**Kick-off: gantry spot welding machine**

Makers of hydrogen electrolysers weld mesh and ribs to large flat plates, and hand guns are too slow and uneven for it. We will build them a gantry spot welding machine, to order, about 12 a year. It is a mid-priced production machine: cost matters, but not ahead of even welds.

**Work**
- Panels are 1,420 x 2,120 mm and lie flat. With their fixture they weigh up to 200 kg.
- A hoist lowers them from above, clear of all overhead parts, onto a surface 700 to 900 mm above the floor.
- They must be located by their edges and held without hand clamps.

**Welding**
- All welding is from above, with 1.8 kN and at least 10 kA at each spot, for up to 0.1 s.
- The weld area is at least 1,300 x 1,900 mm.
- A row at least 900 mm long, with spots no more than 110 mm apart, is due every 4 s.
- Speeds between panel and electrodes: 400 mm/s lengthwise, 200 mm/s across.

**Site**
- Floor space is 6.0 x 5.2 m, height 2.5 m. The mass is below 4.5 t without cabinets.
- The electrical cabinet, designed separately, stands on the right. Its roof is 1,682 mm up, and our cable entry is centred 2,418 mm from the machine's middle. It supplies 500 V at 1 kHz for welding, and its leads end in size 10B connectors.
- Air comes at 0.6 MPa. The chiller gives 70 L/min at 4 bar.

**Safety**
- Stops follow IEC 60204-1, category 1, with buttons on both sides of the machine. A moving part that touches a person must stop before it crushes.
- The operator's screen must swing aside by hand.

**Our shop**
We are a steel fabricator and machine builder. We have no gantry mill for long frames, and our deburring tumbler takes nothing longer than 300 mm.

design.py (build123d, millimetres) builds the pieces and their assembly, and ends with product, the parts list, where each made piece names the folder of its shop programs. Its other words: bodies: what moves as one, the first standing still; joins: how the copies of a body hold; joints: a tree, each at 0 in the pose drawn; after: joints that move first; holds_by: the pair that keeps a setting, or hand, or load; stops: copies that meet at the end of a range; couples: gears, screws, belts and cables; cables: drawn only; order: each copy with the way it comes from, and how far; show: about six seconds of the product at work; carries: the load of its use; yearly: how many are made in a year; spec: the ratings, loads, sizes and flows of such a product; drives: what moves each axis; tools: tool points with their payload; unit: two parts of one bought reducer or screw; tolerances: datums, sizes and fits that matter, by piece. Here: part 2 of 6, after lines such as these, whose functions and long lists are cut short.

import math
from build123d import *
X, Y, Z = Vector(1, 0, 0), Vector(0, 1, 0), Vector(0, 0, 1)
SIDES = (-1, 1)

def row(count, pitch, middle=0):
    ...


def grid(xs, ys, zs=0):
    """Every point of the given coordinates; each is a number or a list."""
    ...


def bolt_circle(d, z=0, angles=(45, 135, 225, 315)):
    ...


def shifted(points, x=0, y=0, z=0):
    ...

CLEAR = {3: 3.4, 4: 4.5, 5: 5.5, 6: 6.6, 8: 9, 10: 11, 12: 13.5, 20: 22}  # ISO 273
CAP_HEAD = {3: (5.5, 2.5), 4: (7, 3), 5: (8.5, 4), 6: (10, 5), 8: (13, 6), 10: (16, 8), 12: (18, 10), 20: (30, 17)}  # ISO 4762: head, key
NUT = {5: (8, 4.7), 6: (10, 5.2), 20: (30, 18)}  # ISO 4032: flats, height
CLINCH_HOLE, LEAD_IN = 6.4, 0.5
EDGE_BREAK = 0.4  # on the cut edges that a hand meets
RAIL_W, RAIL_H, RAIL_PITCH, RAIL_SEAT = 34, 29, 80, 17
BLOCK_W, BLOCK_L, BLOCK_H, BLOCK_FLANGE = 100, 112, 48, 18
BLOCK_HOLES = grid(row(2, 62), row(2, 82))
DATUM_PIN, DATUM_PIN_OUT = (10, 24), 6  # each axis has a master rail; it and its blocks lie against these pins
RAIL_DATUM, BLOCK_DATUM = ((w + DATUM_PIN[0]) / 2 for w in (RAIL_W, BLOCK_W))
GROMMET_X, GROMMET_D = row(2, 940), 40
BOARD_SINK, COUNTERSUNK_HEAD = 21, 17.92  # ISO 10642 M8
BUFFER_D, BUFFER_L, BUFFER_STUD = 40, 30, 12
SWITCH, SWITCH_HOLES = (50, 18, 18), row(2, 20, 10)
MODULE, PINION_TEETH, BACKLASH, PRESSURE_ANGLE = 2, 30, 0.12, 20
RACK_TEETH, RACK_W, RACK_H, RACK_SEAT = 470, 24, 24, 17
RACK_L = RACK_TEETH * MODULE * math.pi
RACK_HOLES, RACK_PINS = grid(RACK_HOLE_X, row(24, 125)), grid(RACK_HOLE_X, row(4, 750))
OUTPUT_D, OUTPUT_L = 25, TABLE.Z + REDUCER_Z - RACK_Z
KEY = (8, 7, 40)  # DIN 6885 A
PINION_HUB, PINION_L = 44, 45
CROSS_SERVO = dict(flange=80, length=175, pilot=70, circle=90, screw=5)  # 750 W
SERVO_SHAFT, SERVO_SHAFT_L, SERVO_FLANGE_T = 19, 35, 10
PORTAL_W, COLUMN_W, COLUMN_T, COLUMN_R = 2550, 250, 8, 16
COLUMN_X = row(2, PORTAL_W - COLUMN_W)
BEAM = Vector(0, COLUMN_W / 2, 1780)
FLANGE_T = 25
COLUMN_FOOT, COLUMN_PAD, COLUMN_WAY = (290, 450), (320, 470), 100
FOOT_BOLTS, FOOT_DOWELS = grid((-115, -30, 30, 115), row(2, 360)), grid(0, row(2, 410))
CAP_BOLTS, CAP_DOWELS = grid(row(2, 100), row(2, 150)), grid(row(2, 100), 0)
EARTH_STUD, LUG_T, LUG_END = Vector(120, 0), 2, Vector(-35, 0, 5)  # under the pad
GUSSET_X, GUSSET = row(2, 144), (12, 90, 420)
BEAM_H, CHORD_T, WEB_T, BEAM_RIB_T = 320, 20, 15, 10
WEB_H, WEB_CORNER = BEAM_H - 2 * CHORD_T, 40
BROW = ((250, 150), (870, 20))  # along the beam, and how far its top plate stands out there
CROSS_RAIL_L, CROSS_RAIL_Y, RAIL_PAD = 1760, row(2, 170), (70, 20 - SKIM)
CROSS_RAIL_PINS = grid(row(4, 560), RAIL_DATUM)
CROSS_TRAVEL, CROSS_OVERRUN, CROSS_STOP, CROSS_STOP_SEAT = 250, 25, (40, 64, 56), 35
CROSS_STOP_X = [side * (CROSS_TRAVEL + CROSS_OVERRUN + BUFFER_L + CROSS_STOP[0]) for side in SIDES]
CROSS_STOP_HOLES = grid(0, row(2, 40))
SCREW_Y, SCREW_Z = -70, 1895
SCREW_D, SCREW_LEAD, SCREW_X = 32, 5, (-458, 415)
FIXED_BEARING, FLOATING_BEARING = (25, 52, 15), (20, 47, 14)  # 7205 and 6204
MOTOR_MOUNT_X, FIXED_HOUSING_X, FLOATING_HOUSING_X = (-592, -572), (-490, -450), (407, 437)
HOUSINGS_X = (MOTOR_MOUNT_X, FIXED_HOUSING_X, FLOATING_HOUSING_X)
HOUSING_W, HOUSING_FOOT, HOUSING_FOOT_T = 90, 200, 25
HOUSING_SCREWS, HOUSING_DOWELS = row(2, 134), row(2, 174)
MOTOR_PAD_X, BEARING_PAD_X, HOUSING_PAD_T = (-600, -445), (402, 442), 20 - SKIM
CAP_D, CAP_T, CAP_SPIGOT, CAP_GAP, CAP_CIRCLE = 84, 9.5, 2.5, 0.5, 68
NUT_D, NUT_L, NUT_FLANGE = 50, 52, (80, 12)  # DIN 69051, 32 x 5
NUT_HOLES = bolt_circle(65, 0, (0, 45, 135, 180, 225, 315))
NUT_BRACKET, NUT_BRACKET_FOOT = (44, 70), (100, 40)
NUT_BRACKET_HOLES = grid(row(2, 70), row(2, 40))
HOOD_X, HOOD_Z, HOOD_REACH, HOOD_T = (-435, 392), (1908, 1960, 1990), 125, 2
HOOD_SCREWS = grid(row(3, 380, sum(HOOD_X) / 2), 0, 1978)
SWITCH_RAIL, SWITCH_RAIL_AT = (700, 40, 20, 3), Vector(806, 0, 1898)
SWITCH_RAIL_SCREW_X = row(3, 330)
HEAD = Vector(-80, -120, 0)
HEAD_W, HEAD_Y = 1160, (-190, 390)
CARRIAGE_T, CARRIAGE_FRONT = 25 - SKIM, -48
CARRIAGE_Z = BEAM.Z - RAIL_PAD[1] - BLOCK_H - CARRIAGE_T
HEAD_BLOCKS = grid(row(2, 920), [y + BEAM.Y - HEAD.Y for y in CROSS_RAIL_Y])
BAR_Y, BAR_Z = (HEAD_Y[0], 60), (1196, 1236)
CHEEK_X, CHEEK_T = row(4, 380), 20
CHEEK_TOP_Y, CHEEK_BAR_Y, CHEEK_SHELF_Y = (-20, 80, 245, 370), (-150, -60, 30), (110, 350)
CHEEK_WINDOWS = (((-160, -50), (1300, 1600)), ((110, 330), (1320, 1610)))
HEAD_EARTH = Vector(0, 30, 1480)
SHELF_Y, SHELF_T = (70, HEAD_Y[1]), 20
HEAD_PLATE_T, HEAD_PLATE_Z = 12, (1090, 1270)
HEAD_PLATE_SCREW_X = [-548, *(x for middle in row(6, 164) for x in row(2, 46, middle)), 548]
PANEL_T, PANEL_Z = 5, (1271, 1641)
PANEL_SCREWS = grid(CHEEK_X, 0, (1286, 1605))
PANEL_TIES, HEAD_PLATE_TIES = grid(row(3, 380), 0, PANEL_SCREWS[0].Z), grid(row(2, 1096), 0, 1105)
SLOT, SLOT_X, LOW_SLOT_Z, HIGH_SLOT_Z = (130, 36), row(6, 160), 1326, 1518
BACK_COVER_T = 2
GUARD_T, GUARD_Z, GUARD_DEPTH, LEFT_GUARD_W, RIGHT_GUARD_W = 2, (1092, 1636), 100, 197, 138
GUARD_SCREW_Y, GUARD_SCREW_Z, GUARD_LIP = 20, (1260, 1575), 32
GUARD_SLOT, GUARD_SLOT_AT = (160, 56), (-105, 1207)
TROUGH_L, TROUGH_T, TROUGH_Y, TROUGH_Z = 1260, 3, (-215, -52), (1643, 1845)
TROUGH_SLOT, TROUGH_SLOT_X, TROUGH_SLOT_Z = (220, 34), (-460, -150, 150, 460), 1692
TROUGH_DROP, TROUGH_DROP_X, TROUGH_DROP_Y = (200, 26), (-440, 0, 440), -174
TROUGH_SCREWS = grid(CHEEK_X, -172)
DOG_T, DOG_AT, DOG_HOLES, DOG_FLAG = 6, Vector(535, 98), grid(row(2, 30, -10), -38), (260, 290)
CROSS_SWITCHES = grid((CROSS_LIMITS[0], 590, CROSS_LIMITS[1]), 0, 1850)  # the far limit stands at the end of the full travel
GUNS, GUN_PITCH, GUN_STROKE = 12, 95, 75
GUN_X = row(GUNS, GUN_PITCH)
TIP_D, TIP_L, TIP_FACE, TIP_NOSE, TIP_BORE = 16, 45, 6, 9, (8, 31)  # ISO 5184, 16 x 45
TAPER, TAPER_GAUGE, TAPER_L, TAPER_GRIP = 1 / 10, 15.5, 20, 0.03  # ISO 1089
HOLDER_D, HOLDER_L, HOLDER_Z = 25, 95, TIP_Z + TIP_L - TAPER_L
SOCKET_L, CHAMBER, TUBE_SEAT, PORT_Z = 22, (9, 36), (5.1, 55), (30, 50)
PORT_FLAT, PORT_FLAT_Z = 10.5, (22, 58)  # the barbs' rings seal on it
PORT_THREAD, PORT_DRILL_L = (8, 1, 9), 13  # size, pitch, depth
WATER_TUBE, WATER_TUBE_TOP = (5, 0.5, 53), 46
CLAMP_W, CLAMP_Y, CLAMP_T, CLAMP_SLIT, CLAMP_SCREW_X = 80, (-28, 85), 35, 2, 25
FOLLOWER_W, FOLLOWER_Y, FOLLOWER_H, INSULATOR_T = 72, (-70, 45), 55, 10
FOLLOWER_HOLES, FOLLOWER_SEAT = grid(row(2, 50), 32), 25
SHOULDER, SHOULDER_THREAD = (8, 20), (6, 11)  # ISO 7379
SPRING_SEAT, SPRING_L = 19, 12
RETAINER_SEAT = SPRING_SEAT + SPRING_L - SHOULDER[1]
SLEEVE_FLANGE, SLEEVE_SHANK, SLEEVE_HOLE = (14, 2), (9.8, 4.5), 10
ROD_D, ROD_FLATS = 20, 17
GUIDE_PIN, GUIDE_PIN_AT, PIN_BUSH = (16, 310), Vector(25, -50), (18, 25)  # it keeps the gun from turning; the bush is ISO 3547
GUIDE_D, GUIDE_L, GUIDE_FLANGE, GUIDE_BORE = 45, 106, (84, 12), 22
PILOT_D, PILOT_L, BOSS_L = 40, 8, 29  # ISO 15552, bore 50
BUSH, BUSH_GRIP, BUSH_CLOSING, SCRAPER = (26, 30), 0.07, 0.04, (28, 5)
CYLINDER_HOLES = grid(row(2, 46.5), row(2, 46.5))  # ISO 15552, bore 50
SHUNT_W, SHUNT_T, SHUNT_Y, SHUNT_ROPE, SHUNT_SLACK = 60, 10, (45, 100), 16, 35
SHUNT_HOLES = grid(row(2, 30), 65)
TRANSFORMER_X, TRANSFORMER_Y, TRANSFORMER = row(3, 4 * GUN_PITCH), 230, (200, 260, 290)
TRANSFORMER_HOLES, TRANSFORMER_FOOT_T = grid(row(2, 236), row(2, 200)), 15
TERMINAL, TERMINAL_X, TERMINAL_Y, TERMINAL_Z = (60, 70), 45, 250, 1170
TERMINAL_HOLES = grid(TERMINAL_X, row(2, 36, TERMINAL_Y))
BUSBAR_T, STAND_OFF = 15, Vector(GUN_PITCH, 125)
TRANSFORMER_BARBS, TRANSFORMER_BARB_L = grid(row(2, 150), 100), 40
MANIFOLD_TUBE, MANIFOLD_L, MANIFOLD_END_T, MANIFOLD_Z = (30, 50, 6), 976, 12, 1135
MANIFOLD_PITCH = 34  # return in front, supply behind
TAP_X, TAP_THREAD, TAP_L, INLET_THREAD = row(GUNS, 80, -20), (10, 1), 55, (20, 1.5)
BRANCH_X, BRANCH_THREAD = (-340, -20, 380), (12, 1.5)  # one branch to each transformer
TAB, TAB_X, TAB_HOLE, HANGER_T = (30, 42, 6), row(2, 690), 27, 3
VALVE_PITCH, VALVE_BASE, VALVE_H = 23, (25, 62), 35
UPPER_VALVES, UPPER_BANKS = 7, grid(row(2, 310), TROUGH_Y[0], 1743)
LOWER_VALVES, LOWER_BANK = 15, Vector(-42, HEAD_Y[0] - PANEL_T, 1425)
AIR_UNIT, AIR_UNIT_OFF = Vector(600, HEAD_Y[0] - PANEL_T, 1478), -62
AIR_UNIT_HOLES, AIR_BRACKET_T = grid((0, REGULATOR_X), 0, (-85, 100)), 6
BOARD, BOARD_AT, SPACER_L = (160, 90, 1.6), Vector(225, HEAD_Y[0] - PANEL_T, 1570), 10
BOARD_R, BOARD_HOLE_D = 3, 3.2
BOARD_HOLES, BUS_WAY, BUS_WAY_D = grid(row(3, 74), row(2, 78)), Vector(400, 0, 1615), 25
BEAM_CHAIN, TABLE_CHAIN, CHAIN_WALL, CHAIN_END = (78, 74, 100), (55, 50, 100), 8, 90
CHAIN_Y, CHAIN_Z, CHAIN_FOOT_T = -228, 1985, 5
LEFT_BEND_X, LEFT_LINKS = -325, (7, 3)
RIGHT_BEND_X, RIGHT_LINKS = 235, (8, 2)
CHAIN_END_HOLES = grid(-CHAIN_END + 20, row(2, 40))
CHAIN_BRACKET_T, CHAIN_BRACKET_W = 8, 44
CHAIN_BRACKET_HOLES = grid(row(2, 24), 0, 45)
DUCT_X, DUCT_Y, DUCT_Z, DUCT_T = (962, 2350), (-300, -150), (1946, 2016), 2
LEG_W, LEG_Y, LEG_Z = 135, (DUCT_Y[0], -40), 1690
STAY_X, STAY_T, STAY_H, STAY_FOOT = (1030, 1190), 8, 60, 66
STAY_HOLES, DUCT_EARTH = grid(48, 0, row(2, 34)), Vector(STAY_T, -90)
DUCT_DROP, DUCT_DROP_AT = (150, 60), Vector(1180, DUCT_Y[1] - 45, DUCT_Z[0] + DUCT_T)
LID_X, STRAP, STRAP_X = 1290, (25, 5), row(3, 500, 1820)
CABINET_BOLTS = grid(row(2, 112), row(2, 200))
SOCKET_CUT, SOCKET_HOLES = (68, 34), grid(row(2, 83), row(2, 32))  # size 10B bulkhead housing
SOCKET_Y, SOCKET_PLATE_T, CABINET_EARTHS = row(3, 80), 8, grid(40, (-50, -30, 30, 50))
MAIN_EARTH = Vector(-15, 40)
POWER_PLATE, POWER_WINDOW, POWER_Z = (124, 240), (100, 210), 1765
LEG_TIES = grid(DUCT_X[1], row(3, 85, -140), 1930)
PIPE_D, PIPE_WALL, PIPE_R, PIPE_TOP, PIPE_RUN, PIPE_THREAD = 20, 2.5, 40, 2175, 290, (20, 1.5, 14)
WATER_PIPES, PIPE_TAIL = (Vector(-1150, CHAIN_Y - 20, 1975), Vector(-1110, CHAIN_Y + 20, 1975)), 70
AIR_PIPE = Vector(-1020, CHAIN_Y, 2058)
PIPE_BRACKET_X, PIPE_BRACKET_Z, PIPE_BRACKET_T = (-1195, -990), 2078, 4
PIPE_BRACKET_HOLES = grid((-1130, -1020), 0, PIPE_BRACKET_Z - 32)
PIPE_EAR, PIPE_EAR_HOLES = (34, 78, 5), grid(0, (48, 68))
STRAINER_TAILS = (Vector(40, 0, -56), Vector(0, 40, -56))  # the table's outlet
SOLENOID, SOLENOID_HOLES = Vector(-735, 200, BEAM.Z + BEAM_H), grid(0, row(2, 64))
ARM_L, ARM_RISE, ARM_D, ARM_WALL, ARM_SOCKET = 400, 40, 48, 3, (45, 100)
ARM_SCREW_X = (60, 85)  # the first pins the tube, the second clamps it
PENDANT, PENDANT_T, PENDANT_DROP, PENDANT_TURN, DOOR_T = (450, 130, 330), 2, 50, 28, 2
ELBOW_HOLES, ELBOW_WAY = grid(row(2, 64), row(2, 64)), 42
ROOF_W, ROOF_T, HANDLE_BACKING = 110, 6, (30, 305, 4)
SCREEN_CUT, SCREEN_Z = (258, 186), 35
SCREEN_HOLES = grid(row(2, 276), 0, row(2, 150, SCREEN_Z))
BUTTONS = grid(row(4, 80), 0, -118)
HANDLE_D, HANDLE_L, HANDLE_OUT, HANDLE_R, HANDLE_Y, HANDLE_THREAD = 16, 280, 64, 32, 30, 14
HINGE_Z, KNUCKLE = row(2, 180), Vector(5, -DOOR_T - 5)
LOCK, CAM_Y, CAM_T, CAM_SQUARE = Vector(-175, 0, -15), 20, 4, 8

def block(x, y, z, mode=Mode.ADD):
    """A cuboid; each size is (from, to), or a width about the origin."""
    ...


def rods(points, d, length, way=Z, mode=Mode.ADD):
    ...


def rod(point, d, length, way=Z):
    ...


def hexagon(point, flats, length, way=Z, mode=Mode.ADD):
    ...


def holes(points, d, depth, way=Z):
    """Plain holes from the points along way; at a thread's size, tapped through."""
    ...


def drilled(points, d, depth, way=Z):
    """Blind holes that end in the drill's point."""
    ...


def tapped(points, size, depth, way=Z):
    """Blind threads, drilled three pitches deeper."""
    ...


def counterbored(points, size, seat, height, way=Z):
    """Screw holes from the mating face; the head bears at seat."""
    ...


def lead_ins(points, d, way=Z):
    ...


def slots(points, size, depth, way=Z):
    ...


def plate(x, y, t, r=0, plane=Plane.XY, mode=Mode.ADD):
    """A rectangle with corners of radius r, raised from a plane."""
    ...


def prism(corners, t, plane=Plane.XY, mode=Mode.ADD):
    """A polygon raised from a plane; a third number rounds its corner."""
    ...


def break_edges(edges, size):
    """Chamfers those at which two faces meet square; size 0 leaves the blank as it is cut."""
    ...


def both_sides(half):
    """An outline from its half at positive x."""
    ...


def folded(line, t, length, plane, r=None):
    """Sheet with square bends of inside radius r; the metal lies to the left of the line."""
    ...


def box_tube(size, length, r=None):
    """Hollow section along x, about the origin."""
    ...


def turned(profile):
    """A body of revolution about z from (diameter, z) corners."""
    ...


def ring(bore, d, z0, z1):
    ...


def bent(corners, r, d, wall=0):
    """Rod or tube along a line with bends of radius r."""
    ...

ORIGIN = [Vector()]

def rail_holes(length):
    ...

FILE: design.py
def make_column_foot(edge=EDGE_BREAK):
    with BuildPart() as foot:
        plate(*COLUMN_FOOT, FLANGE_T, 15)
        break_edges(foot.edges(), edge)
        holes(FOOT_BOLTS, CLEAR[20], FLANGE_T)
        holes(FOOT_DOWELS, 16, FLANGE_T)
        holes(ORIGIN, COLUMN_WAY, FLANGE_T)
    return foot.part


def make_column_cap(edge=EDGE_BREAK):
    with BuildPart() as cap:
        plate(COLUMN_W, COLUMN_W, FLANGE_T, COLUMN_R + COLUMN_T)
        break_edges(cap.edges(), edge)
        holes(CAP_BOLTS, 20, FLANGE_T)
        holes(CAP_DOWELS, 16, FLANGE_T)
        holes(ORIGIN, 60, FLANGE_T)  # cable way
    return cap.part


def make_gusset(edge=EDGE_BREAK):
    t, reach, h = GUSSET
    with BuildPart() as gusset:
        prism([(12, 0), (reach, 0), (reach, 25), (15, h), (0, h), (0, 12)], t)
        break_edges(gusset.edges().filter_by(Plane.XY), edge)
    return gusset.part


def over_columns(points):
    return [p for x in COLUMN_X for p in shifted(points, x)]


def make_beam_bottom(edge=EDGE_BREAK):
    with BuildPart() as bottom:
        plate(PORTAL_W, COLUMN_W, CHORD_T)
        break_edges(bottom.edges().filter_by(Plane.XY), edge)
        holes(over_columns(CAP_BOLTS), CLEAR[20], CHORD_T)
        holes(over_columns(CAP_DOWELS), 16, CHORD_T)
        holes(over_columns(ORIGIN), 60, CHORD_T)
        holes([p for x in CROSS_STOP_X for p in shifted(CROSS_STOP_HOLES, x)], 8, CHORD_T)
    return bottom.part


def make_beam_top(edge=EDGE_BREAK):
    end, half = PORTAL_W / 2 - WEB_CORNER, COLUMN_W / 2
    with BuildPart() as top:
        prism(both_sides([*((x, -half - out) for x, out in BROW), (end, -half - BROW[1][1]), (end, half + BROW[1][1])]), CHORD_T)
        holes(over_columns(CAP_BOLTS + CAP_DOWELS), 36, CHORD_T)  # way in for bolts and dowels
        break_edges(top.edges().filter_by(Plane.XY), edge)
        holes(shifted(SOLENOID_HOLES, SOLENOID.X, SOLENOID.Y - BEAM.Y), 6, CHORD_T)
    return top.part


CHAIN_BRACKET_Z = CHAIN_Z - BEAM_CHAIN[1] / 2
CHAIN_BRACKET_X = (LEFT_BEND_X - LEFT_LINKS[0] * BEAM_CHAIN[0] + CHAIN_END_HOLES[0].X, RIGHT_BEND_X + RIGHT_LINKS[0] * BEAM_CHAIN[0] - CHAIN_END_HOLES[0].X)
CHAIN_BRACKET_SCREWS = [p for x in CHAIN_BRACKET_X for p in shifted(CHAIN_BRACKET_HOLES, x, 0, CHAIN_BRACKET_Z)]
STAY_Z = DUCT_Z[1] - STAY_H / 2 - 3
STAY_SCREWS = [p for x in STAY_X for p in shifted(STAY_HOLES, x, 0, STAY_Z)]
HOUSING_SCREWS_AT, HOUSING_DOWELS_AT = (shifted(grid([sum(x) / 2 for x in HOUSINGS_X], 0, heights), z=SCREW_Z) for heights in (HOUSING_SCREWS, HOUSING_DOWELS))
SWITCH_RAIL_SCREWS = shifted(grid(SWITCH_RAIL_SCREW_X, 0), *SWITCH_RAIL_AT)
CROSS_SWITCH_SCREWS = [p for switch in CROSS_SWITCHES for p in shifted(grid(0, 0, SWITCH_HOLES), *switch)]
CABLE_WAY, SERVO_WAY, AIR_WAY = Vector(1135, 0, 2040), Vector(-732, 0, 2005), Vector(AIR_PIPE.X, 0, AIR_PIPE.Z + STRAINER_TAILS[1].Z)  # into the beam


def web_outline(edge):
    prism(both_sides([(PORTAL_W / 2, 0), (PORTAL_W / 2, WEB_H - WEB_CORNER), (PORTAL_W / 2 - WEB_CORNER, WEB_H)]), -WEB_T, Plane.XZ)
    break_edges(edges().filter_by(Plane.XZ).filter_by(Axis.X, reverse=True), edge)  # the long edges lie in seams


def make_front_web(edge=EDGE_BREAK):
    threads = {3: CROSS_SWITCH_SCREWS, 6: HOOD_SCREWS + SWITCH_RAIL_SCREWS + PIPE_BRACKET_HOLES + CHAIN_BRACKET_SCREWS, 10: HOUSING_SCREWS_AT + STAY_SCREWS}
    with BuildPart() as web:
        web_outline(edge)
        for d, points in {**threads, 8: HOUSING_DOWELS_AT, 22: [AIR_WAY], GROMMET_D: [CABLE_WAY, SERVO_WAY]}.items():
            holes(shifted(points, z=-BEAM.Z - CHORD_T), d, WEB_T, Y)
    return web.part


def make_rear_web(edge=EDGE_BREAK):
    with BuildPart() as web:
        web_outline(edge)
    return web.part


def make_beam_rib():
    with BuildPart() as rib:
        plate(COLUMN_W - 2 * WEB_T - 1, (0, WEB_H - 1), BEAM_RIB_T, 15)
        holes(grid(0, WEB_H / 2), 110, BEAM_RIB_T)
    return rib.part


def make_beam_end():
    with BuildPart() as end:
        plate(COLUMN_W - 2 * WEB_T - 1, (0, WEB_H - WEB_CORNER), BEAM_RIB_T)
    return end.part


def rail_pad(pins=()):
    with BuildPart() as pad:
        block(PORTAL_W - 2 * COLUMN_W - 20, RAIL_PAD[0], (0, RAIL_PAD[1]))
        holes(grid(rail_holes(CROSS_RAIL_L), 0), 8, RAIL_PAD[1])
        if pins:
            holes(pins, DATUM_PIN[0], RAIL_PAD[1])
    return pad.part


def make_rail_pad():
    return rail_pad()


def make_master_rail_pad():
    return rail_pad(CROSS_RAIL_PINS)


def housing_pad(ends):
    """Both pads are skimmed in one plane, parallel to the master rail; their holes run on through the web."""
    with BuildPart() as pad:
        plate(ends, HOUSING_FOOT, HOUSING_PAD_T, plane=Plane.XZ)
        for d, points in ((10, HOUSING_SCREWS_AT), (8, HOUSING_DOWELS_AT)):
            holes(shifted(points, z=-SCREW_Z), d, HOUSING_PAD_T, -Y)
    return pad.part


def make_motor_pad():
    return housing_pad(MOTOR_PAD_X)


def make_bearing_pad():
    return housing_pad(BEARING_PAD_X)


CROSS_BUFFER_H = (RAIL_PAD[1] + BLOCK_H) / 2


def make_cross_stop():
    length, w, h = CROSS_STOP
    with BuildPart() as stop:
        plate(length, w, h)
        counterbored(CROSS_STOP_HOLES, 8, CROSS_STOP_SEAT, h)
        tapped(grid(length / 2, 0, CROSS_BUFFER_H), 10, BUFFER_STUD + 3, -X)
    return stop.part


def pillow_block(ends, bore):
    """The bore lies along z, and the foot toward +y."""
    t, foot = ends[1] - ends[0], -SCREW_Y - HOUSING_PAD_T
    shoulder = foot - HOUSING_FOOT_T
    prism(both_sides([(HOUSING_W / 2, -HOUSING_W / 2, 8), (HOUSING_W / 2, shoulder, 11), (HOUSING_FOOT / 2, shoulder), (HOUSING_FOOT / 2, foot)]), t)
    holes(grid(HOUSING_SCREWS, foot, t / 2), CLEAR[10], HOUSING_FOOT_T, -Y)
    holes(grid(HOUSING_DOWELS, foot, t / 2), 8, HOUSING_FOOT_T, -Y)
    holes(ORIGIN, bore, t)


def make_motor_mount():
    with BuildPart() as mount:
        pillow_block(MOTOR_MOUNT_X, CROSS_SERVO["pilot"])
        lead_ins(ORIGIN, CROSS_SERVO["pilot"])
        tapped(bolt_circle(CROSS_SERVO["circle"]), CROSS_SERVO["screw"], 12)
    return mount.part


def make_fixed_housing():
    with BuildPart() as housing:
        pillow_block(FIXED_HOUSING_X, 44)
        holes(ORIGIN, FIXED_BEARING[1], SCREW_X[0] - FIXED_HOUSING_X[0])
        lead_ins(ORIGIN, FIXED_BEARING[1])
        tapped(bolt_circle(CAP_CIRCLE), 6, 12)
    return housing.part


def make_floating_housing():
    with BuildPart() as housing:
        pillow_block(FLOATING_HOUSING_X, FLOATING_BEARING[1])
        lead_ins(ORIGIN, FLOATING_BEARING[1])
    return housing.part


def make_bearing_cap():
    """Its spigot clamps the outer rings, and its flange stays clear of the housing."""
    spigot, top = FIXED_BEARING[1] - 0.1, CAP_T + CAP_SPIGOT
    with BuildPart() as cap:
        turned([(44, 0), (CAP_D - 2, 0), (CAP_D, 1), (CAP_D, CAP_T), (spigot, CAP_T), (spigot, top - LEAD_IN), (spigot - 1, top), (44, top)])
        holes(bolt_circle(CAP_CIRCLE), CLEAR[6], CAP_T)
    return cap.part


NUT_HEIGHT = SCREW_Z - CARRIAGE_Z - CARRIAGE_T


def make_nut_bracket():
    (t, depth), (foot, foot_h) = NUT_BRACKET, NUT_BRACKET_FOOT
    with BuildPart() as bracket:
        prism(both_sides([(foot / 2, 0), (foot / 2, foot_h), (t / 2, foot_h + 70, 20), (t / 2, NUT_HEIGHT + 45)]), depth, Plane.XZ.offset(-depth / 2))
        holes(grid(t / 2, 0, NUT_HEIGHT), NUT_D, t, -X)
        lead_ins(grid(t / 2, 0, NUT_HEIGHT), NUT_D, -X)
        tapped([Vector(t / 2, p.Y, NUT_HEIGHT + p.X) for p in NUT_HOLES], 8, 16, -X)
        tapped(NUT_BRACKET_HOLES, 10, 20)
    return bracket.part


def make_screw_hood(edge=EDGE_BREAK):
    lip, top, flange = (z - SCREW_Z for z in HOOD_Z)
    with BuildPart() as hood:
        folded([(-HOOD_REACH, lip), (-HOOD_REACH, top), (0, top), (0, flange)], HOOD_T, HOOD_X[1] - HOOD_X[0], Plane.YZ.offset(HOOD_X[0]))
        break_edges(hood.edges(), edge)
        holes(shifted(HOOD_SCREWS, z=-SCREW_Z), 7, HOOD_T, -Y)
    return hood.part


def make_switch_channel(edge=EDGE_BREAK):
    length, w, h, wall = SWITCH_RAIL
    with BuildPart() as rail:
        block(length, w, (0, h))
        block(length, w - 2 * wall, (wall, h), Mode.SUBTRACT)
        break_edges(rail.edges().filter_by(Plane.YZ), edge)
        holes(grid(SWITCH_RAIL_SCREW_X, 0), 7, wall)
    return rail.part


def make_chain_bracket():
    t = CHAIN_BRACKET_T
    with BuildPart() as bracket:
        folded([(CHAIN_Y - BEAM_CHAIN[2] / 2, -t), (0, -t), (0, 62)], t, CHAIN_BRACKET_W, Plane.YZ.offset(-CHAIN_BRACKET_W / 2), 1.5 * t)
        holes(CHAIN_BRACKET_HOLES, 7, t, -Y)
        holes([Vector(0, CHAIN_Y + p.Y) for p in CHAIN_END_HOLES], 7, t, -Z)
    return bracket.part


DUCT_W, DUCT_H, LEG_L = DUCT_Y[1] - DUCT_Y[0], DUCT_Z[1] - DUCT_Z[0], LEG_Y[1] - LEG_Y[0]
POWER_PLATE_AT = Vector(LEG_W, LEG_L / 2, POWER_Z - LEG_Z)


def make_duct(edge=EDGE_BREAK):
    with BuildPart() as duct:
        folded([(0, DUCT_H), (0, 0), (DUCT_W, 0), (DUCT_W, DUCT_H)], DUCT_T, DUCT_X[1] - DUCT_X[0], Plane.YZ)
        break_edges(duct.edges(), edge)
        slots(grid(DUCT_DROP_AT.X - DUCT_X[0], DUCT_DROP_AT.Y - DUCT_Y[0]), DUCT_DROP, DUCT_T)
    return duct.part


def make_lid_strap():
    with BuildPart() as strap:
        plate(DUCT_W - 2 * DUCT_T, *STRAP)
        holes(ORIGIN, 5, STRAP[1])
    return strap.part


def make_duct_lid(edge=EDGE_BREAK):
    near = LID_X - DUCT_X[1]
    with BuildPart() as lid:
        prism([(near, 0, 3), (LEG_W, 0, 4), (LEG_W, LEG_L, 4), (0, LEG_L, 3), (0, DUCT_W, 3), (near, DUCT_W, 3)], DUCT_T)
        break_edges(lid.edges(), edge)
        holes(shifted(grid(STRAP_X, DUCT_W / 2), -DUCT_X[1]), 6.5, DUCT_T)
    return lid.part


def make_duct_stay():
    with BuildPart() as stay:
        folded([(STAY_FOOT, 0), (0, 0), (0, DUCT_Y[1] + STAY_T), (-STAY_FOOT, DUCT_Y[1] + STAY_T)], STAY_T, STAY_H, Plane.XY.offset(-STAY_H / 2), 1.5 * STAY_T)
        holes(STAY_HOLES, CLEAR[10], STAY_T, -Y)
        holes([DUCT_EARTH], 8, STAY_T, -X)
    return stay.part


def make_drop_leg(edge=EDGE_BREAK):
    with BuildPart() as leg:
        folded([(0, 0), (LEG_W, 0), (LEG_W, LEG_L), (0, LEG_L)], DUCT_T, DUCT_Z[1] - LEG_Z, Plane.XY)
        break_edges(leg.edges(), edge)
        plate(*POWER_WINDOW, -DUCT_T, 5, Plane(POWER_PLATE_AT, Z, X), Mode.SUBTRACT)
    return leg.part


def make_leg_wall(edge=EDGE_BREAK):
    low, high = DUCT_Z[0] + DUCT_T - LEG_Z, DUCT_Z[1] - LEG_Z
    with BuildPart() as wall:
        prism([(DUCT_T, 0), (LEG_L - DUCT_T, 0), (LEG_L - DUCT_T, high), (DUCT_W - DUCT_T, high), (DUCT_W - DUCT_T, low, DUCT_T), (DUCT_T, low)], DUCT_T)
        break_edges(wall.edges().filter_by(Plane.XY), edge)
        holes([Vector(p.Y - LEG_Y[0], p.Z - LEG_Z) for p in LEG_TIES], 7, DUCT_T)
    return wall.part


def socket_plate(w, length):
    plate(w, length, SOCKET_PLATE_T, 4)
    for socket in grid(0, SOCKET_Y):
        plate(*SOCKET_CUT, SOCKET_PLATE_T, 2, Plane(socket), Mode.SUBTRACT)
        holes(shifted(SOCKET_HOLES, *socket), 4, SOCKET_PLATE_T)


def make_connector_plate():
    """It is the earth bar too."""
    with BuildPart() as floor:
        socket_plate(LEG_W, LEG_L)
        holes([*CABINET_EARTHS, MAIN_EARTH], 8, SOCKET_PLATE_T)
        holes(CABINET_BOLTS, CLEAR[8], SOCKET_PLATE_T)
    return floor.part


def make_power_plate():
    with BuildPart() as side:
        socket_plate(*POWER_PLATE)
    return side.part


WATER_PIPE_LINE = [(PIPE_TAIL, 0, 0), (0, 0, 0), (0, 0, PIPE_TOP - WATER_PIPES[0].Z), (0, PIPE_RUN, PIPE_TOP - WATER_PIPES[0].Z)]
AIR_PIPE_LINE = [(0, 0, 0), (0, 0, PIPE_TOP - AIR_PIPE.Z), (0, PIPE_RUN, PIPE_TOP - AIR_PIPE.Z)]


def make_water_pipe():
    with BuildPart() as pipe:
        bent(WATER_PIPE_LINE, PIPE_R, PIPE_D, PIPE_WALL)
    return pipe.part


def make_air_pipe():
    with BuildPart() as pipe:
        bent(AIR_PIPE_LINE, PIPE_R, PIPE_D, PIPE_WALL)
    return pipe.part


PIPE_BRACKET = Vector(PIPE_BRACKET_X[0], 0, PIPE_BRACKET_Z)


def make_pipe_bracket():
    t, front = PIPE_BRACKET_T, WATER_PIPES[0].Y - 15
    with BuildPart() as bracket:
        folded([(0, -45), (0, 0), (front, 0)], t, PIPE_BRACKET_X[1] - PIPE_BRACKET_X[0], Plane.YZ, 5)
        holes(shifted(PIPE_BRACKET_HOLES, *-PIPE_BRACKET), 7, t, -Y)
        for pipe in (*WATER_PIPES, AIR_PIPE):
            x = pipe.X - PIPE_BRACKET.X
            holes(grid(x, pipe.Y), PIPE_D + 2, t, -Z)
            block(row(2, PIPE_D + 2, x), (front, pipe.Y), (-t, 0), Mode.SUBTRACT)
            holes(shifted(PIPE_EAR_HOLES, x, pipe.Y), 6, t, -Z)
    return bracket.part


def make_pipe_ear():
    """Each pipe gets its valve on the bench, and is then screwed to the bracket by this ear."""
    w, length, t = PIPE_EAR
    with BuildPart() as ear:
        plate(w, (0, length), t, 2)
        holes(ORIGIN, PIPE_D, t)
        holes(PIPE_EAR_HOLES, 5, t)
    return ear.part


# ======== Head

NUT_BRACKET_AT, HEAD_STRIKER_AT = Vector(0, SCREW_Y - HEAD.Y), Vector(0, BEAM.Y - HEAD.Y)
HEAD_BLOCK_HOLES = [b + p for b in HEAD_BLOCKS for p in BLOCK_HOLES]
HEAD_BLOCK_PINS = shifted(HEAD_BLOCKS[::2], y=-BLOCK_DATUM)
GUN_BOLTS = [p for x in GUN_X for p in shifted(CYLINDER_HOLES, x)]
TRANSFORMER_SCREWS = [p for x in TRANSFORMER_X for p in shifted(TRANSFORMER_HOLES, x, TRANSFORMER_Y)]


def at_busbars(points):
    return [Vector(x + side * p.X, p.Y) for x in TRANSFORMER_X for side in SIDES for p in points]


def make_carriage_plate(edge=EDGE_BREAK):
    with BuildPart() as carriage:
        plate(HEAD_W + 20, (CARRIAGE_FRONT, HEAD_Y[1]), CARRIAGE_T, 5)
        break_edges(carriage.edges(), edge)
        holes(HEAD_BLOCK_HOLES + grid(CHEEK_X, CHEEK_TOP_Y) + shifted(NUT_BRACKET_HOLES, *NUT_BRACKET_AT), CLEAR[10], CARRIAGE_T)
        holes(shifted(CROSS_STOP_HOLES, *HEAD_STRIKER_AT), 8, CARRIAGE_T)
        holes(HEAD_BLOCK_PINS, DATUM_PIN[0], CARRIAGE_T)
        tapped(shifted(DOG_HOLES, DOG_AT.X, DOG_AT.Y, CARRIAGE_T), 6, 12, -Z)
    return carriage.part


def make_cheek(edge=EDGE_BREAK):
    (front, back), ledge, top = HEAD_Y, TROUGH_Z[0] - BAR_Z[1], CARRIAGE_Z - BAR_Z[1]
    side = Plane.YZ.offset(-CHEEK_T / 2)
    heights = sorted({p.Z - BAR_Z[1] for p in PANEL_SCREWS})
    with BuildPart() as cheek:
        prism([(front, 0), (back, 0), (back, top), (CARRIAGE_FRONT, top), (CARRIAGE_FRONT, ledge, 4), (front, ledge)], CHEEK_T, side)
        for ys, zs in CHEEK_WINDOWS:
            plate(ys, [z - BAR_Z[1] for z in zs], CHEEK_T, 25, side, Mode.SUBTRACT)
        break_edges(cheek.edges().filter_by(Plane.YZ), edge)
        tapped(grid(0, CHEEK_TOP_Y, top), 10, 23, -Z)
        tapped(grid(0, CHEEK_BAR_Y + CHEEK_SHELF_Y), 10, 23)
        tapped(grid(0, front, heights), 6, 14, Y)
        tapped(grid(0, back, heights), 6, 14, -Y)
        tapped(grid(0, TROUGH_SCREWS[0].Y, ledge), 6, 12, -Z)
        holes([HEAD_EARTH + Vector(-CHEEK_T / 2, 0, -BAR_Z[1])], 8, CHEEK_T, X)
        holes(grid(-CHEEK_T / 2, front - PANEL_T + GUARD_SCREW_Y, [z - BAR_Z[1] for z in GUARD_SCREW_Z]), 6, CHEEK_T, X)
    return cheek.part


def make_gun_bar():
    """It is faced on both sides. Its bores locate the guides; each cylinder centres on its rod before it is tightened."""
    t = BAR_Z[1] - BAR_Z[0]
    with BuildPart() as bar:
        block(HEAD_W, BAR_Y, (0, t))
        for bores, d in ((grid(GUN_X, 0), PILOT_D), (shifted(grid(GUN_X, 0), *GUIDE_PIN_AT), PIN_BUSH[0])):
            holes(bores, d, t)
            lead_ins(bores, d)
        holes(GUN_BOLTS, CLEAR[8], t)
        holes(grid(CHEEK_X, CHEEK_BAR_Y), CLEAR[10], t)
        tapped(grid(HEAD_PLATE_SCREW_X, BAR_Y[0], t / 2), 8, 16, Y)
    return bar.part


def make_transformer_shelf(edge=EDGE_BREAK):
    with BuildPart() as shelf:
        plate(HEAD_W + 20, SHELF_Y, SHELF_T, 5)
        break_edges(shelf.edges(), edge)
        for window in grid(TRANSFORMER_X, 0):
            plate(2 * TERMINAL_X + TERMINAL[0] + 30, (TERMINAL_Y - TERMINAL[1] / 2 - 15, TRANSFORMER_Y + TRANSFORMER_BARBS[0].Y + 20), SHELF_T, 12, Plane(window), Mode.SUBTRACT)
        holes(grid(CHEEK_X, CHEEK_SHELF_Y), CLEAR[10], SHELF_T)
        holes(TRANSFORMER_SCREWS, 10, SHELF_T)
        holes(at_busbars([STAND_OFF]), 8, SHELF_T)
    return shelf.part


def make_busbar():
    """It feeds two guns; turned over, it serves the other pole."""
    inner, outer, end = TERMINAL_X - TERMINAL[0] / 2 - 3, 1.5 * GUN_PITCH + SHUNT_W / 2 + 3, TERMINAL_Y + TERMINAL[1] / 2
    with BuildPart() as busbar:
        prism([(inner, SHUNT_Y[0] - 5, 5), (outer, SHUNT_Y[0] - 5, 5), (outer, SHUNT_Y[1], 20), (2 * TERMINAL_X - inner, end, 5), (inner, end, 5)], BUSBAR_T)
        holes([p for k in (0.5, 1.5) for p in shifted(SHUNT_HOLES, k * GUN_PITCH)], 8, BUSBAR_T)
        holes(TERMINAL_HOLES, CLEAR[10], BUSBAR_T)
        holes([STAND_OFF], CLEAR[8], BUSBAR_T)
    return busbar.part


TAB_Z = MANIFOLD_Z + MANIFOLD_TUBE[1] / 2


def make_head_plate(edge=EDGE_BREAK):
    low, high = HEAD_PLATE_Z
    with BuildPart() as face:
        plate(HEAD_W - 2, (0, high - low), HEAD_PLATE_T, 2, Plane.XZ)
        break_edges(face.edges(), edge)
        holes(grid(HEAD_PLATE_SCREW_X, 0, sum(BAR_Z) / 2 - low), CLEAR[8], HEAD_PLATE_T, -Y)
        holes(grid(TAB_X, 0, TAB_Z + TAB_HOLE - low), 6, HEAD_PLATE_T, -Y)
        holes(shifted(HEAD_PLATE_TIES, z=-low), 7, HEAD_PLATE_T, -Y)
    return face.part


def bank_length(valves):
    return valves * VALVE_PITCH + 30


def bank_holes(valves):
    return grid(row(2, bank_length(valves) - 14), 0, row(2, 20))


BOARD_SPACERS = [BOARD_AT + Vector(p.X, 0, p.Y) for p in BOARD_HOLES]


def make_valve_panel(edge=EDGE_BREAK):
    low, high = PANEL_Z
    threads = {3: BOARD_SPACERS, 5: shifted(bank_holes(LOWER_VALVES), *LOWER_BANK) + shifted(AIR_UNIT_HOLES[2:], *AIR_UNIT)}
    with BuildPart() as panel:
        plate(HEAD_W - 2, (0, high - low), PANEL_T, 2, Plane.XZ)
        slots(grid(SLOT_X, 0, LOW_SLOT_Z - low) + grid(SLOT_X[:4], 0, HIGH_SLOT_Z - low), SLOT, PANEL_T, -Y)
        break_edges(panel.edges(), edge)
        for d, points in {**threads, 7: PANEL_SCREWS + PANEL_TIES, BUS_WAY_D: [BUS_WAY]}.items():
            holes([Vector(p.X, 0, p.Z - low) for p in points], d, PANEL_T, -Y)
    return panel.part


def make_back_cover(edge=EDGE_BREAK):
    with BuildPart() as cover:
        plate(HEAD_W, (0, CARRIAGE_Z - BAR_Z[1] - 2), BACK_COVER_T, 3, Plane.XZ)
        slots(grid(TRANSFORMER_X, 0, row(6, 24, 330)), (240, 8), BACK_COVER_T, -Y)  # vents
        break_edges(cover.edges(), edge)
        holes(shifted(PANEL_SCREWS, z=-BAR_Z[1]), 7, BACK_COVER_T, -Y)
    return cover.part


def guard(line, side, edge, hose_slots=()):
    """A hose guard; its origin is the lower corner where it meets the valve panel."""
    folded(line, GUARD_T, GUARD_Z[1] - GUARD_Z[0], Plane.XY)
    if hose_slots:
        slots(hose_slots, GUARD_SLOT, GUARD_T, Y)
    break_edges(edges(), edge)
    holes(grid(0, GUARD_SCREW_Y, [z - GUARD_Z[0] for z in GUARD_SCREW_Z]), 7, GUARD_T, X * side)


def make_left_guard(edge=EDGE_BREAK):
    with BuildPart() as left:
        guard([(-LEFT_GUARD_W, GUARD_DEPTH), (-LEFT_GUARD_W, 0), (0, 0), (0, GUARD_LIP)], -1, edge, grid(GUARD_SLOT_AT[0], 0, GUARD_SLOT_AT[1] - GUARD_Z[0]))
        holes(grid((-95, -60), 0, (295, 400)), 6.5, GUARD_T, Y)  # for hose ties
    return left.part


def make_right_guard(edge=EDGE_BREAK):
    with BuildPart() as right:
        guard([(0, GUARD_LIP), (0, 0), (RIGHT_GUARD_W, 0), (RIGHT_GUARD_W, GUARD_DEPTH)], 1, edge)
        holes(shifted(AIR_UNIT_HOLES[:2], AIR_UNIT.X - HEAD_W / 2, 0, AIR_UNIT.Z - GUARD_Z[0]), 6, GUARD_T, Y)
    return right.part


TROUGH_CHAIN_HOLES = [Vector(bend - HEAD.X + side * (links * BEAM_CHAIN[0] - p.X), CHAIN_Y - HEAD.Y + p.Y) for side, bend, links in ((-1, LEFT_BEND_X, LEFT_LINKS[1]), (1, RIGHT_BEND_X, RIGHT_LINKS[1])) for p in CHAIN_END_HOLES]


def make_chain_trough(edge=EDGE_BREAK):
    (front, back), low = TROUGH_Y, TROUGH_Z[0]
    with BuildPart() as trough:
        folded([(front, TROUGH_Z[1] - low), (front, 0), (back, 0), (back, 90)], TROUGH_T, TROUGH_L, Plane.YZ.offset(-TROUGH_L / 2))
        slots(grid(TROUGH_SLOT_X, front, TROUGH_SLOT_Z - low), TROUGH_SLOT, TROUGH_T, Y)
        slots(grid(TROUGH_DROP_X, TROUGH_DROP_Y), TROUGH_DROP, TROUGH_T)
        holes(grid(row(3, 610), front, (30, 92)) + grid(row(2, 610), front, 92), 9, TROUGH_T, Y)  # for cable ties
        break_edges(trough.edges(), edge)
        holes([p for bank in UPPER_BANKS for p in shifted(bank_holes(UPPER_VALVES), *bank - Z * low)], 6, TROUGH_T, Y)
        holes(TROUGH_SCREWS, 7, TROUGH_T)
        holes(TROUGH_CHAIN_HOLES, 7, TROUGH_T)
    return trough.part


def make_switch_dog(edge=EDGE_BREAK):
    with BuildPart() as dog:
        near, far = DOG_FLAG
        folded([(-52, 0), (0, 0), (0, 80)], DOG_T, 54, Plane.YZ.offset(-37), 1.5 * DOG_T)
        prism([(17, 45), (far, 45), (far, 130), (near, 130), (near, 80, 4), (17, 80)], DOG_T, Plane.XZ)
        break_edges(dog.edges().filter_by(lambda rim: rim.length > DOG_T + 0.1), edge)
        holes(DOG_HOLES, 7, DOG_T)
    return dog.part


def make_manifold_tube():
    with BuildPart() as tube:
        box_tube(MANIFOLD_TUBE, MANIFOLD_L, 0)  # a sharp-cornered, laser-welded section
        holes(grid(TAP_X, 0, -MANIFOLD_TUBE[1] / 2), TAP_THREAD[0], MANIFOLD_TUBE[2])
        holes(grid(BRANCH_X, 0, -MANIFOLD_TUBE[1] / 2), BRANCH_THREAD[0], MANIFOLD_TUBE[2])
    return tube.part


def make_manifold_inlet():
    with BuildPart() as inlet:
        plate(*MANIFOLD_TUBE[:2], MANIFOLD_END_T)
        holes(ORIGIN, INLET_THREAD[0], MANIFOLD_END_T)
    return inlet.part


def make_manifold_end():
    with BuildPart() as end:
        plate(*MANIFOLD_TUBE[:2], MANIFOLD_END_T)
    return end.part


def make_manifold_tab():
    w, h, t = TAB
    with BuildPart() as tab:
        prism(both_sides([(w / 2, 0), (w / 2, h, 5)]), t)
        holes(grid(0, TAB_HOLE), 7, t)
    return tab.part


def make_manifold_hanger():
    """It carries the return tube on the supply tube's screw."""
    w, h, t = TAB
    with BuildPart() as hanger:
        folded([(5 - MANIFOLD_PITCH - MANIFOLD_TUBE[0], 0), (-t, 0), (-t, h)], HANGER_T, w, Plane.YZ.offset(-w / 2), 4)
        holes(grid(0, -t, TAB_HOLE), 7, HANGER_T, -Y)
    return hanger.part

def make_valve_board():
    with BuildPart() as board:
        plate(*BOARD, BOARD_R)
        holes(BOARD_HOLES, BOARD_HOLE_D, BOARD[2])
    return board.part


# ======== Gun


def make_rod_guide():
    """Its origin is the face that seats under the gun bar."""
    (flange, flange_t), low, pilot = GUIDE_FLANGE, -GUIDE_L, PILOT_D - 0.03
    outside = [(GUIDE_D - 2, low), (GUIDE_D, low + 1), (GUIDE_D, -flange_t), (flange, -flange_t), (flange, 0), (pilot, 0), (pilot, PILOT_L - 1), (pilot - 2, PILOT_L)]
    step, seat = low + SCRAPER[1], low + SCRAPER[1] + BUSH[1]
    inside = [(GUIDE_BORE, PILOT_L), (GUIDE_BORE, seat), (BUSH[0], seat), (BUSH[0], step), (SCRAPER[0], step), (SCRAPER[0], low + LEAD_IN), (SCRAPER[0] + 1, low)]
    with BuildPart() as guide:
        turned(outside + inside)
        holes(CYLINDER_HOLES, CLEAR[8], flange_t, -Z)
    return guide.part


def make_guide_bush():
    """The press fit closes its bore to the rod's size."""
    d, bore, length = BUSH[0] + BUSH_GRIP, ROD_D + BUSH_CLOSING, BUSH[1]
    with BuildPart() as bush:
        turned([(bore, 0), (d, 0), (d, length - 1), (d - 1, length), (bore + 1, length), (bore, length - LEAD_IN)])
    return bush.part


def make_follower():
    with BuildPart() as follower:
        plate(FOLLOWER_W, FOLLOWER_Y, FOLLOWER_H, 4)
        holes(grid(0, 0, SPRING_SEAT), ROD_D, FOLLOWER_H)
        lead_ins(grid(0, 0, FOLLOWER_H), ROD_D, -Z)
        counterbored(grid(0, 0, SPRING_SEAT), 8, SPRING_SEAT - RETAINER_SEAT, SPRING_SEAT, -Z)
        holes(FOLLOWER_HOLES, SLEEVE_HOLE, FOLLOWER_H)
        holes(shifted(FOLLOWER_HOLES, z=FOLLOWER_SEAT), SLEEVE_FLANGE[0] + 1, FOLLOWER_H)
        holes([GUIDE_PIN_AT], GUIDE_PIN[0], FOLLOWER_H)
        lead_ins([GUIDE_PIN_AT + Z * FOLLOWER_H], GUIDE_PIN[0], -Z)
        holes(grid(GUIDE_PIN_AT.X, FOLLOWER_Y[0], FOLLOWER_H / 2), 6, GUIDE_PIN_AT.Y - FOLLOWER_Y[0], Y)
    return follower.part


def make_rod_insulator():
    with BuildPart() as insulator:
        plate(FOLLOWER_W + 4, (CLAMP_Y[0] - 4, FOLLOWER_Y[1] + 2), INSULATOR_T, 6)
        holes(FOLLOWER_HOLES, CLEAR[6], INSULATOR_T)
    return insulator.part


def make_clamp_block():
    front = CLAMP_Y[0]
    with BuildPart() as clamp:
        plate(CLAMP_W, CLAMP_Y, CLAMP_T)
        holes(ORIGIN, HOLDER_D, CLAMP_T)
        lead_ins(ORIGIN, HOLDER_D)
        block((0, CLAMP_W / 2), CLAMP_SLIT, (0, CLAMP_T), Mode.SUBTRACT)
        holes(grid(CLAMP_SCREW_X, front, CLAMP_T / 2), CLEAR[8], -front, Y)
        tapped(grid(CLAMP_SCREW_X, 0, CLAMP_T / 2), 8, 15, Y)
        tapped(shifted(FOLLOWER_HOLES, z=CLAMP_T), 6, 15, -Z)
        tapped(SHUNT_HOLES, 8, 17)
    return clamp.part


def make_electrode_holder():
    """Water enters the upper port, runs down the inner tube into the tip, and leaves round it by the lower port."""
    d, socket = HOLDER_D - 0.03, TAPER_GAUGE - SOCKET_L * TAPER
    (size, pitch, depth), ports = PORT_THREAD, grid(0, -PORT_FLAT, PORT_Z)
    with BuildPart() as holder:
        turned([(TAPER_GAUGE, 0), (d - 4, 0), (d, 2), (d, HOLDER_L - 1), (d - 2, HOLDER_L), (0, HOLDER_L), (0, SOCKET_L), (socket, SOCKET_L)])
        drilled(ORIGIN, *CHAMBER)
        drilled(ORIGIN, *TUBE_SEAT)
        block(d, (-d, -PORT_FLAT), PORT_FLAT_Z, Mode.SUBTRACT)
        holes(ports, size, depth, Y)
        drilled(ports, size - pitch, PORT_DRILL_L, Y)
    return holder.part


def make_water_tube():
    d, wall, length = WATER_TUBE
    with BuildPart() as tube:
        ring(d - 2 * wall, d, 0, length)
    return tube.part


# ======== Pendant


def make_pendant_arm():
    length = ARM_L - 2 * ARM_SOCKET[0] - 1
    with BuildPart() as arm:
        ring(ARM_D - 2 * ARM_WALL, ARM_D, 0, length)
        holes(grid(0, ARM_D / 2, row(2, ARM_L - 2 * ARM_SCREW_X[0], length / 2)), 6.2, 2 * ARM_WALL, -Y)
    return arm.part


HINGE_ON_BOX = grid(PENDANT[0] / 2, -PENDANT[1] / 2 + 14, [z + k for z in HINGE_Z for k in row(2, 24)])
HINGE_ON_DOOR = grid(PENDANT[0] / 2 - 14, 0, [z + k for z in HINGE_Z for k in row(2, 24)])


def make_pendant_box(edge=EDGE_BREAK):
    """A tray whose floor carries the touch panel and whose open side takes the door; its corners are left unwelded"""
    (w, depth, h), t = PENDANT, PENDANT_T
    face, relief = depth / 2, 4 * t + 1
    with BuildPart() as box:
        folded([(w / 2, -face), (w / 2, face), (-w / 2, face), (-w / 2, -face)], t, h - relief, Plane.XY.offset((relief - h) / 2))
        folded([(-face, -h / 2), (face, -h / 2), (face, h / 2), (-face, h / 2)], t, w - relief, Plane.YZ.offset((relief - w) / 2))
        break_edges(box.edges().filter_by(lambda rim: rim.length > t + 0.1), edge)
        plate(SCREEN_CUT[0], row(2, SCREEN_CUT[1], SCREEN_Z), t, 2, Plane.XZ.offset(-face), Mode.SUBTRACT)
        holes(shifted(SCREEN_HOLES, y=face), CLEAR[4], t, -Y)
        holes(shifted(BUTTONS, y=face), 22.5, t, -Y)  # IEC 60947-5-1
        holes(shifted(ELBOW_HOLES, z=h / 2), 7, t, -Z)
        holes(grid(0, 0, h / 2), ELBOW_WAY, t, -Z)
        holes(grid(-w / 2, HANDLE_Y, row(2, HANDLE_L)), 7, w, X)
        holes(HINGE_ON_BOX, CLINCH_HOLE, t, -X)
        block((-w / 2, t - w / 2), row(2, CAM_T + 2, CAM_Y - face), row(2, 50, LOCK.Z), Mode.SUBTRACT)  # takes the lock's cam
    return box.part


def make_roof_plate(edge=EDGE_BREAK):
    """It leads the elbow's load into the box's side walls."""
    with BuildPart() as roof:
        plate(PENDANT[0] - 2 * PENDANT_T, ROOF_W, ROOF_T)
        break_edges(roof.edges().filter_by(Plane.XY), edge)
        holes(ELBOW_HOLES, 7, ROOF_T)
        holes(ORIGIN, ELBOW_WAY, ROOF_T)
    return roof.part


def make_handle_backing():
    with BuildPart() as backing:
        plate(*HANDLE_BACKING, 3)
        holes(grid(0, row(2, HANDLE_L)), 7, HANDLE_BACKING[2])
    return backing.part


def make_pendant_door(edge=EDGE_BREAK):
    with BuildPart() as door:
        plate(PENDANT[0], PENDANT[2], DOOR_T, 4, Plane.XZ)
        break_edges(door.edges(), edge)
        holes(HINGE_ON_DOOR, CLINCH_HOLE, DOOR_T, -Y)
        holes([LOCK], 22.5, DOOR_T, -Y)
    return door.part


HANDLE_LINE = [(0, 0, -HANDLE_L / 2), (HANDLE_OUT, 0, -HANDLE_L / 2), (HANDLE_OUT, 0, HANDLE_L / 2), (0, 0, HANDLE_L / 2)]


def make_pendant_handle():
    with BuildPart() as handle:
        bent(HANDLE_LINE, HANDLE_R, HANDLE_D)
        tapped(grid(0, 0, row(2, HANDLE_L)), 6, HANDLE_THREAD, X)
    return handle.part


# ======== Standard parts


def make_screw(standard, d, length):
    (head, key), neck = CAP_HEAD[d], 0
    with BuildPart() as screw:
        if standard == "ISO4762":
            top, depth, crown = d, 0.55 * d, [(head, 0), (head, 0.9 * d), (head - 0.2 * d, d)]
        elif standard == "DIN6900":
            washer, t = 2.25 * d, 0.2 * d
            top, depth, length, crown = d + t, 0.55 * d, length - t, [(washer, 0), (washer, 0.7 * t), (head, t), (head, d + t)]
        elif standard == "ISO7380":
            head, key = {5: (9.5, 3), 6: (10.5, 4)}[d]
            top, depth, crown = 0.55 * d, 0.33 * d, [(head, 0), (head, 0.08 * d), (0.9 * head, 0.22 * d), (0.46 * head, 0.55 * d)]
        elif standard == "ISO10642":
            top, depth, crown, key, neck = 0, 0.36 * d, [(COUNTERSUNK_HEAD, 0)], 5, (d - COUNTERSUNK_HEAD) / 2
        else:
            top, depth, crown, key = 0, d / 2, [], d / 2
        turned([(0, -length), (d - 1, -length), (d, 0.5 - length), (d, neck), *crown, (0, top)])
        hexagon((0, 0, top), key, depth, -Z, Mode.SUBTRACT)
    return screw.part


def make_shoulder_screw():
    (d, shoulder), (size, length) = SHOULDER, SHOULDER_THREAD
    with BuildPart() as screw:
        turned([(0, -shoulder - length), (size, -shoulder - length), (size, -shoulder), (d - 0.03, -shoulder), (d - 0.03, 0), (13, 0), (13, 5.5), (0, 5.5)])
        hexagon((0, 0, 5.5), 4, 3, -Z, Mode.SUBTRACT)
    return screw.part


def make_ring(bore, d, t):
    with BuildPart() as plain:
        ring(bore, d, 0, t)
    return plain.part


def make_dowel(d, length):
    with BuildPart() as dowel:
        turned([(0, 0), (0.8 * d, 0), (d, 0.1 * d), (d, length - 0.1 * d), (0.8 * d, length), (0, length)])
    return dowel.part


def make_nut(d):
    with BuildPart() as nut:
        hexagon(Vector(), *NUT[d])
        holes(ORIGIN, d, NUT[d][1])
    return nut.part


def make_clinch_nut():
    with BuildPart() as nut:
        turned([(5, -0.9), (CLINCH_HOLE, -0.9), (CLINCH_HOLE, 0), (8.7, 0), (8.7, 2), (5, 2)])
    return nut.part


def make_earth_lug():
    with BuildPart() as lug:
        plate((-20, 9), 16, LUG_T, 5)
        rod(LUG_END, 9, 18, X)
        holes(ORIGIN, 8.4, LUG_T)
    return lug.part


def make_electrode_tip():
    end = TAPER_GAUGE + TAPER_GRIP - TAPER_L * TAPER
    with BuildPart() as tip:
        turned([(0, 0), (TIP_FACE, 0), (TIP_D, TIP_NOSE), (TIP_D, TIP_L - (TIP_D - end) / TAPER), (end, TIP_L), (0, TIP_L)])
        drilled(grid(0, 0, TIP_L), *TIP_BORE, -Z)
        for side in SIDES:
            block((7 * side, TIP_D * side), TIP_D, (TIP_NOSE + 2, TIP_NOSE + 10), Mode.SUBTRACT)  # spanner flats
    return tip.part


def make_key():
    w, h, length = KEY
    with BuildPart() as key:
        with BuildSketch(Plane.YZ):
            SlotOverall(length, w, rotation=90)
        extrude(amount=h)
    return key.part



FOOT_STUD = (45, 185)
KEY_AT = Vector(OUTPUT_D / 2 - 4, 0, PINION_L / 2 - OUTPUT_L)


def make_levelling_foot():
    with BuildPart() as foot:
        turned([(0, 0), (110, 0), (110, 10), (40, 28), (20, 28), (20, FOOT_STUD[1]), (0, FOOT_STUD[1])])
        hexagon((0, 0, 28), 24, 15)
    return foot.part


def rail_section(play=0):
    half = RAIL_W / 2 + play
    return both_sides([(half, 0), (half, 9), (half - 5, 14), (half - 5, 17), (half, 22), (half, RAIL_H + play)])


def make_rail(length):
    with BuildPart() as rail:
        prism(rail_section(), length - 0.2, Plane.YZ.offset(0.1 - length / 2))
        holes(grid(rail_holes(length), 0), CLEAR[8], RAIL_SEAT)
        holes(grid(rail_holes(length), 0, RAIL_SEAT), 14, RAIL_H)
    return rail.part


def make_guide_block():
    with BuildPart() as guide:
        block(BLOCK_L, 68, (7.5, BLOCK_H - 2))  # with end caps and wipers
        block(80, BLOCK_W, (BLOCK_H - BLOCK_FLANGE, BLOCK_H))
        prism(rail_section(0.02), BLOCK_L, Plane.YZ.offset(-BLOCK_L / 2), Mode.SUBTRACT)
        holes(shifted(BLOCK_HOLES, z=BLOCK_H), 10, BLOCK_FLANGE, -Z)
        rod((BLOCK_L / 2, 0, 39), 7, 12, X)  # grease nipple
    return guide.part


def make_rack():
    pitch, slope = MODULE * math.pi, math.tan(math.radians(PRESSURE_ANGLE))
    tip, root = MODULE, -1.25 * MODULE
    teeth = [(x, y + side * (pitch / 4 - x * slope)) for y in row(RACK_TEETH, pitch) for side, x in ((-1, root), (-1, tip), (1, tip), (1, root))]
    end = RACK_L / 2 - 0.2
    with BuildPart() as rack:
        prism([(tip - RACK_W, -end), (root, -end), *teeth, (root, end), (tip - RACK_W, end)], RACK_H)
        counterbored(RACK_HOLES, 6, RACK_SEAT, RACK_H)
        holes(RACK_PINS, 8, RACK_H)
    return rack.part


def make_buffer():
    with BuildPart() as buffer:
        turned([(0, -BUFFER_STUD), (10, -BUFFER_STUD), (10, 0), (BUFFER_D, 0), (BUFFER_D, BUFFER_L - 5), (BUFFER_D - 10, BUFFER_L), (0, BUFFER_L)])
    return buffer.part


def make_proximity_switch():
    with BuildPart() as switch:
        plate(*SWITCH, 2)
        holes(grid(SWITCH_HOLES, 0), CLEAR[3], SWITCH[2])
    return switch.part


def make_servo_stator(flange, length, pilot, circle, screw):
    """Its origin is the mounting face; the encoder sits under the rear cap."""
    with BuildPart() as stator:
        plate(flange, flange, -SERVO_FLANGE_T, 5)
        with BuildSketch():
            RegularPolygon(flange / 2 - 0.5, 8, major_radius=False, rotation=22.5)
        extrude(amount=30 - length)
        rod((0, 0, -length), flange - 8, 30)
        rod(Vector(), pilot - 0.04, 3)
        rods(grid(flange / 2 - 8, 0, (15 - length, 55 - length)), 20, 20, X)  # encoder and power plugs
        holes(grid(0, 0, -20), 0.55 * flange + 1, length - 65, -Z)
        holes(grid(0, 0, 3), SERVO_SHAFT + 0.06, length - 15, -Z)
        holes(bolt_circle(circle), CLEAR[screw], SERVO_FLANGE_T, -Z)
    return stator.part
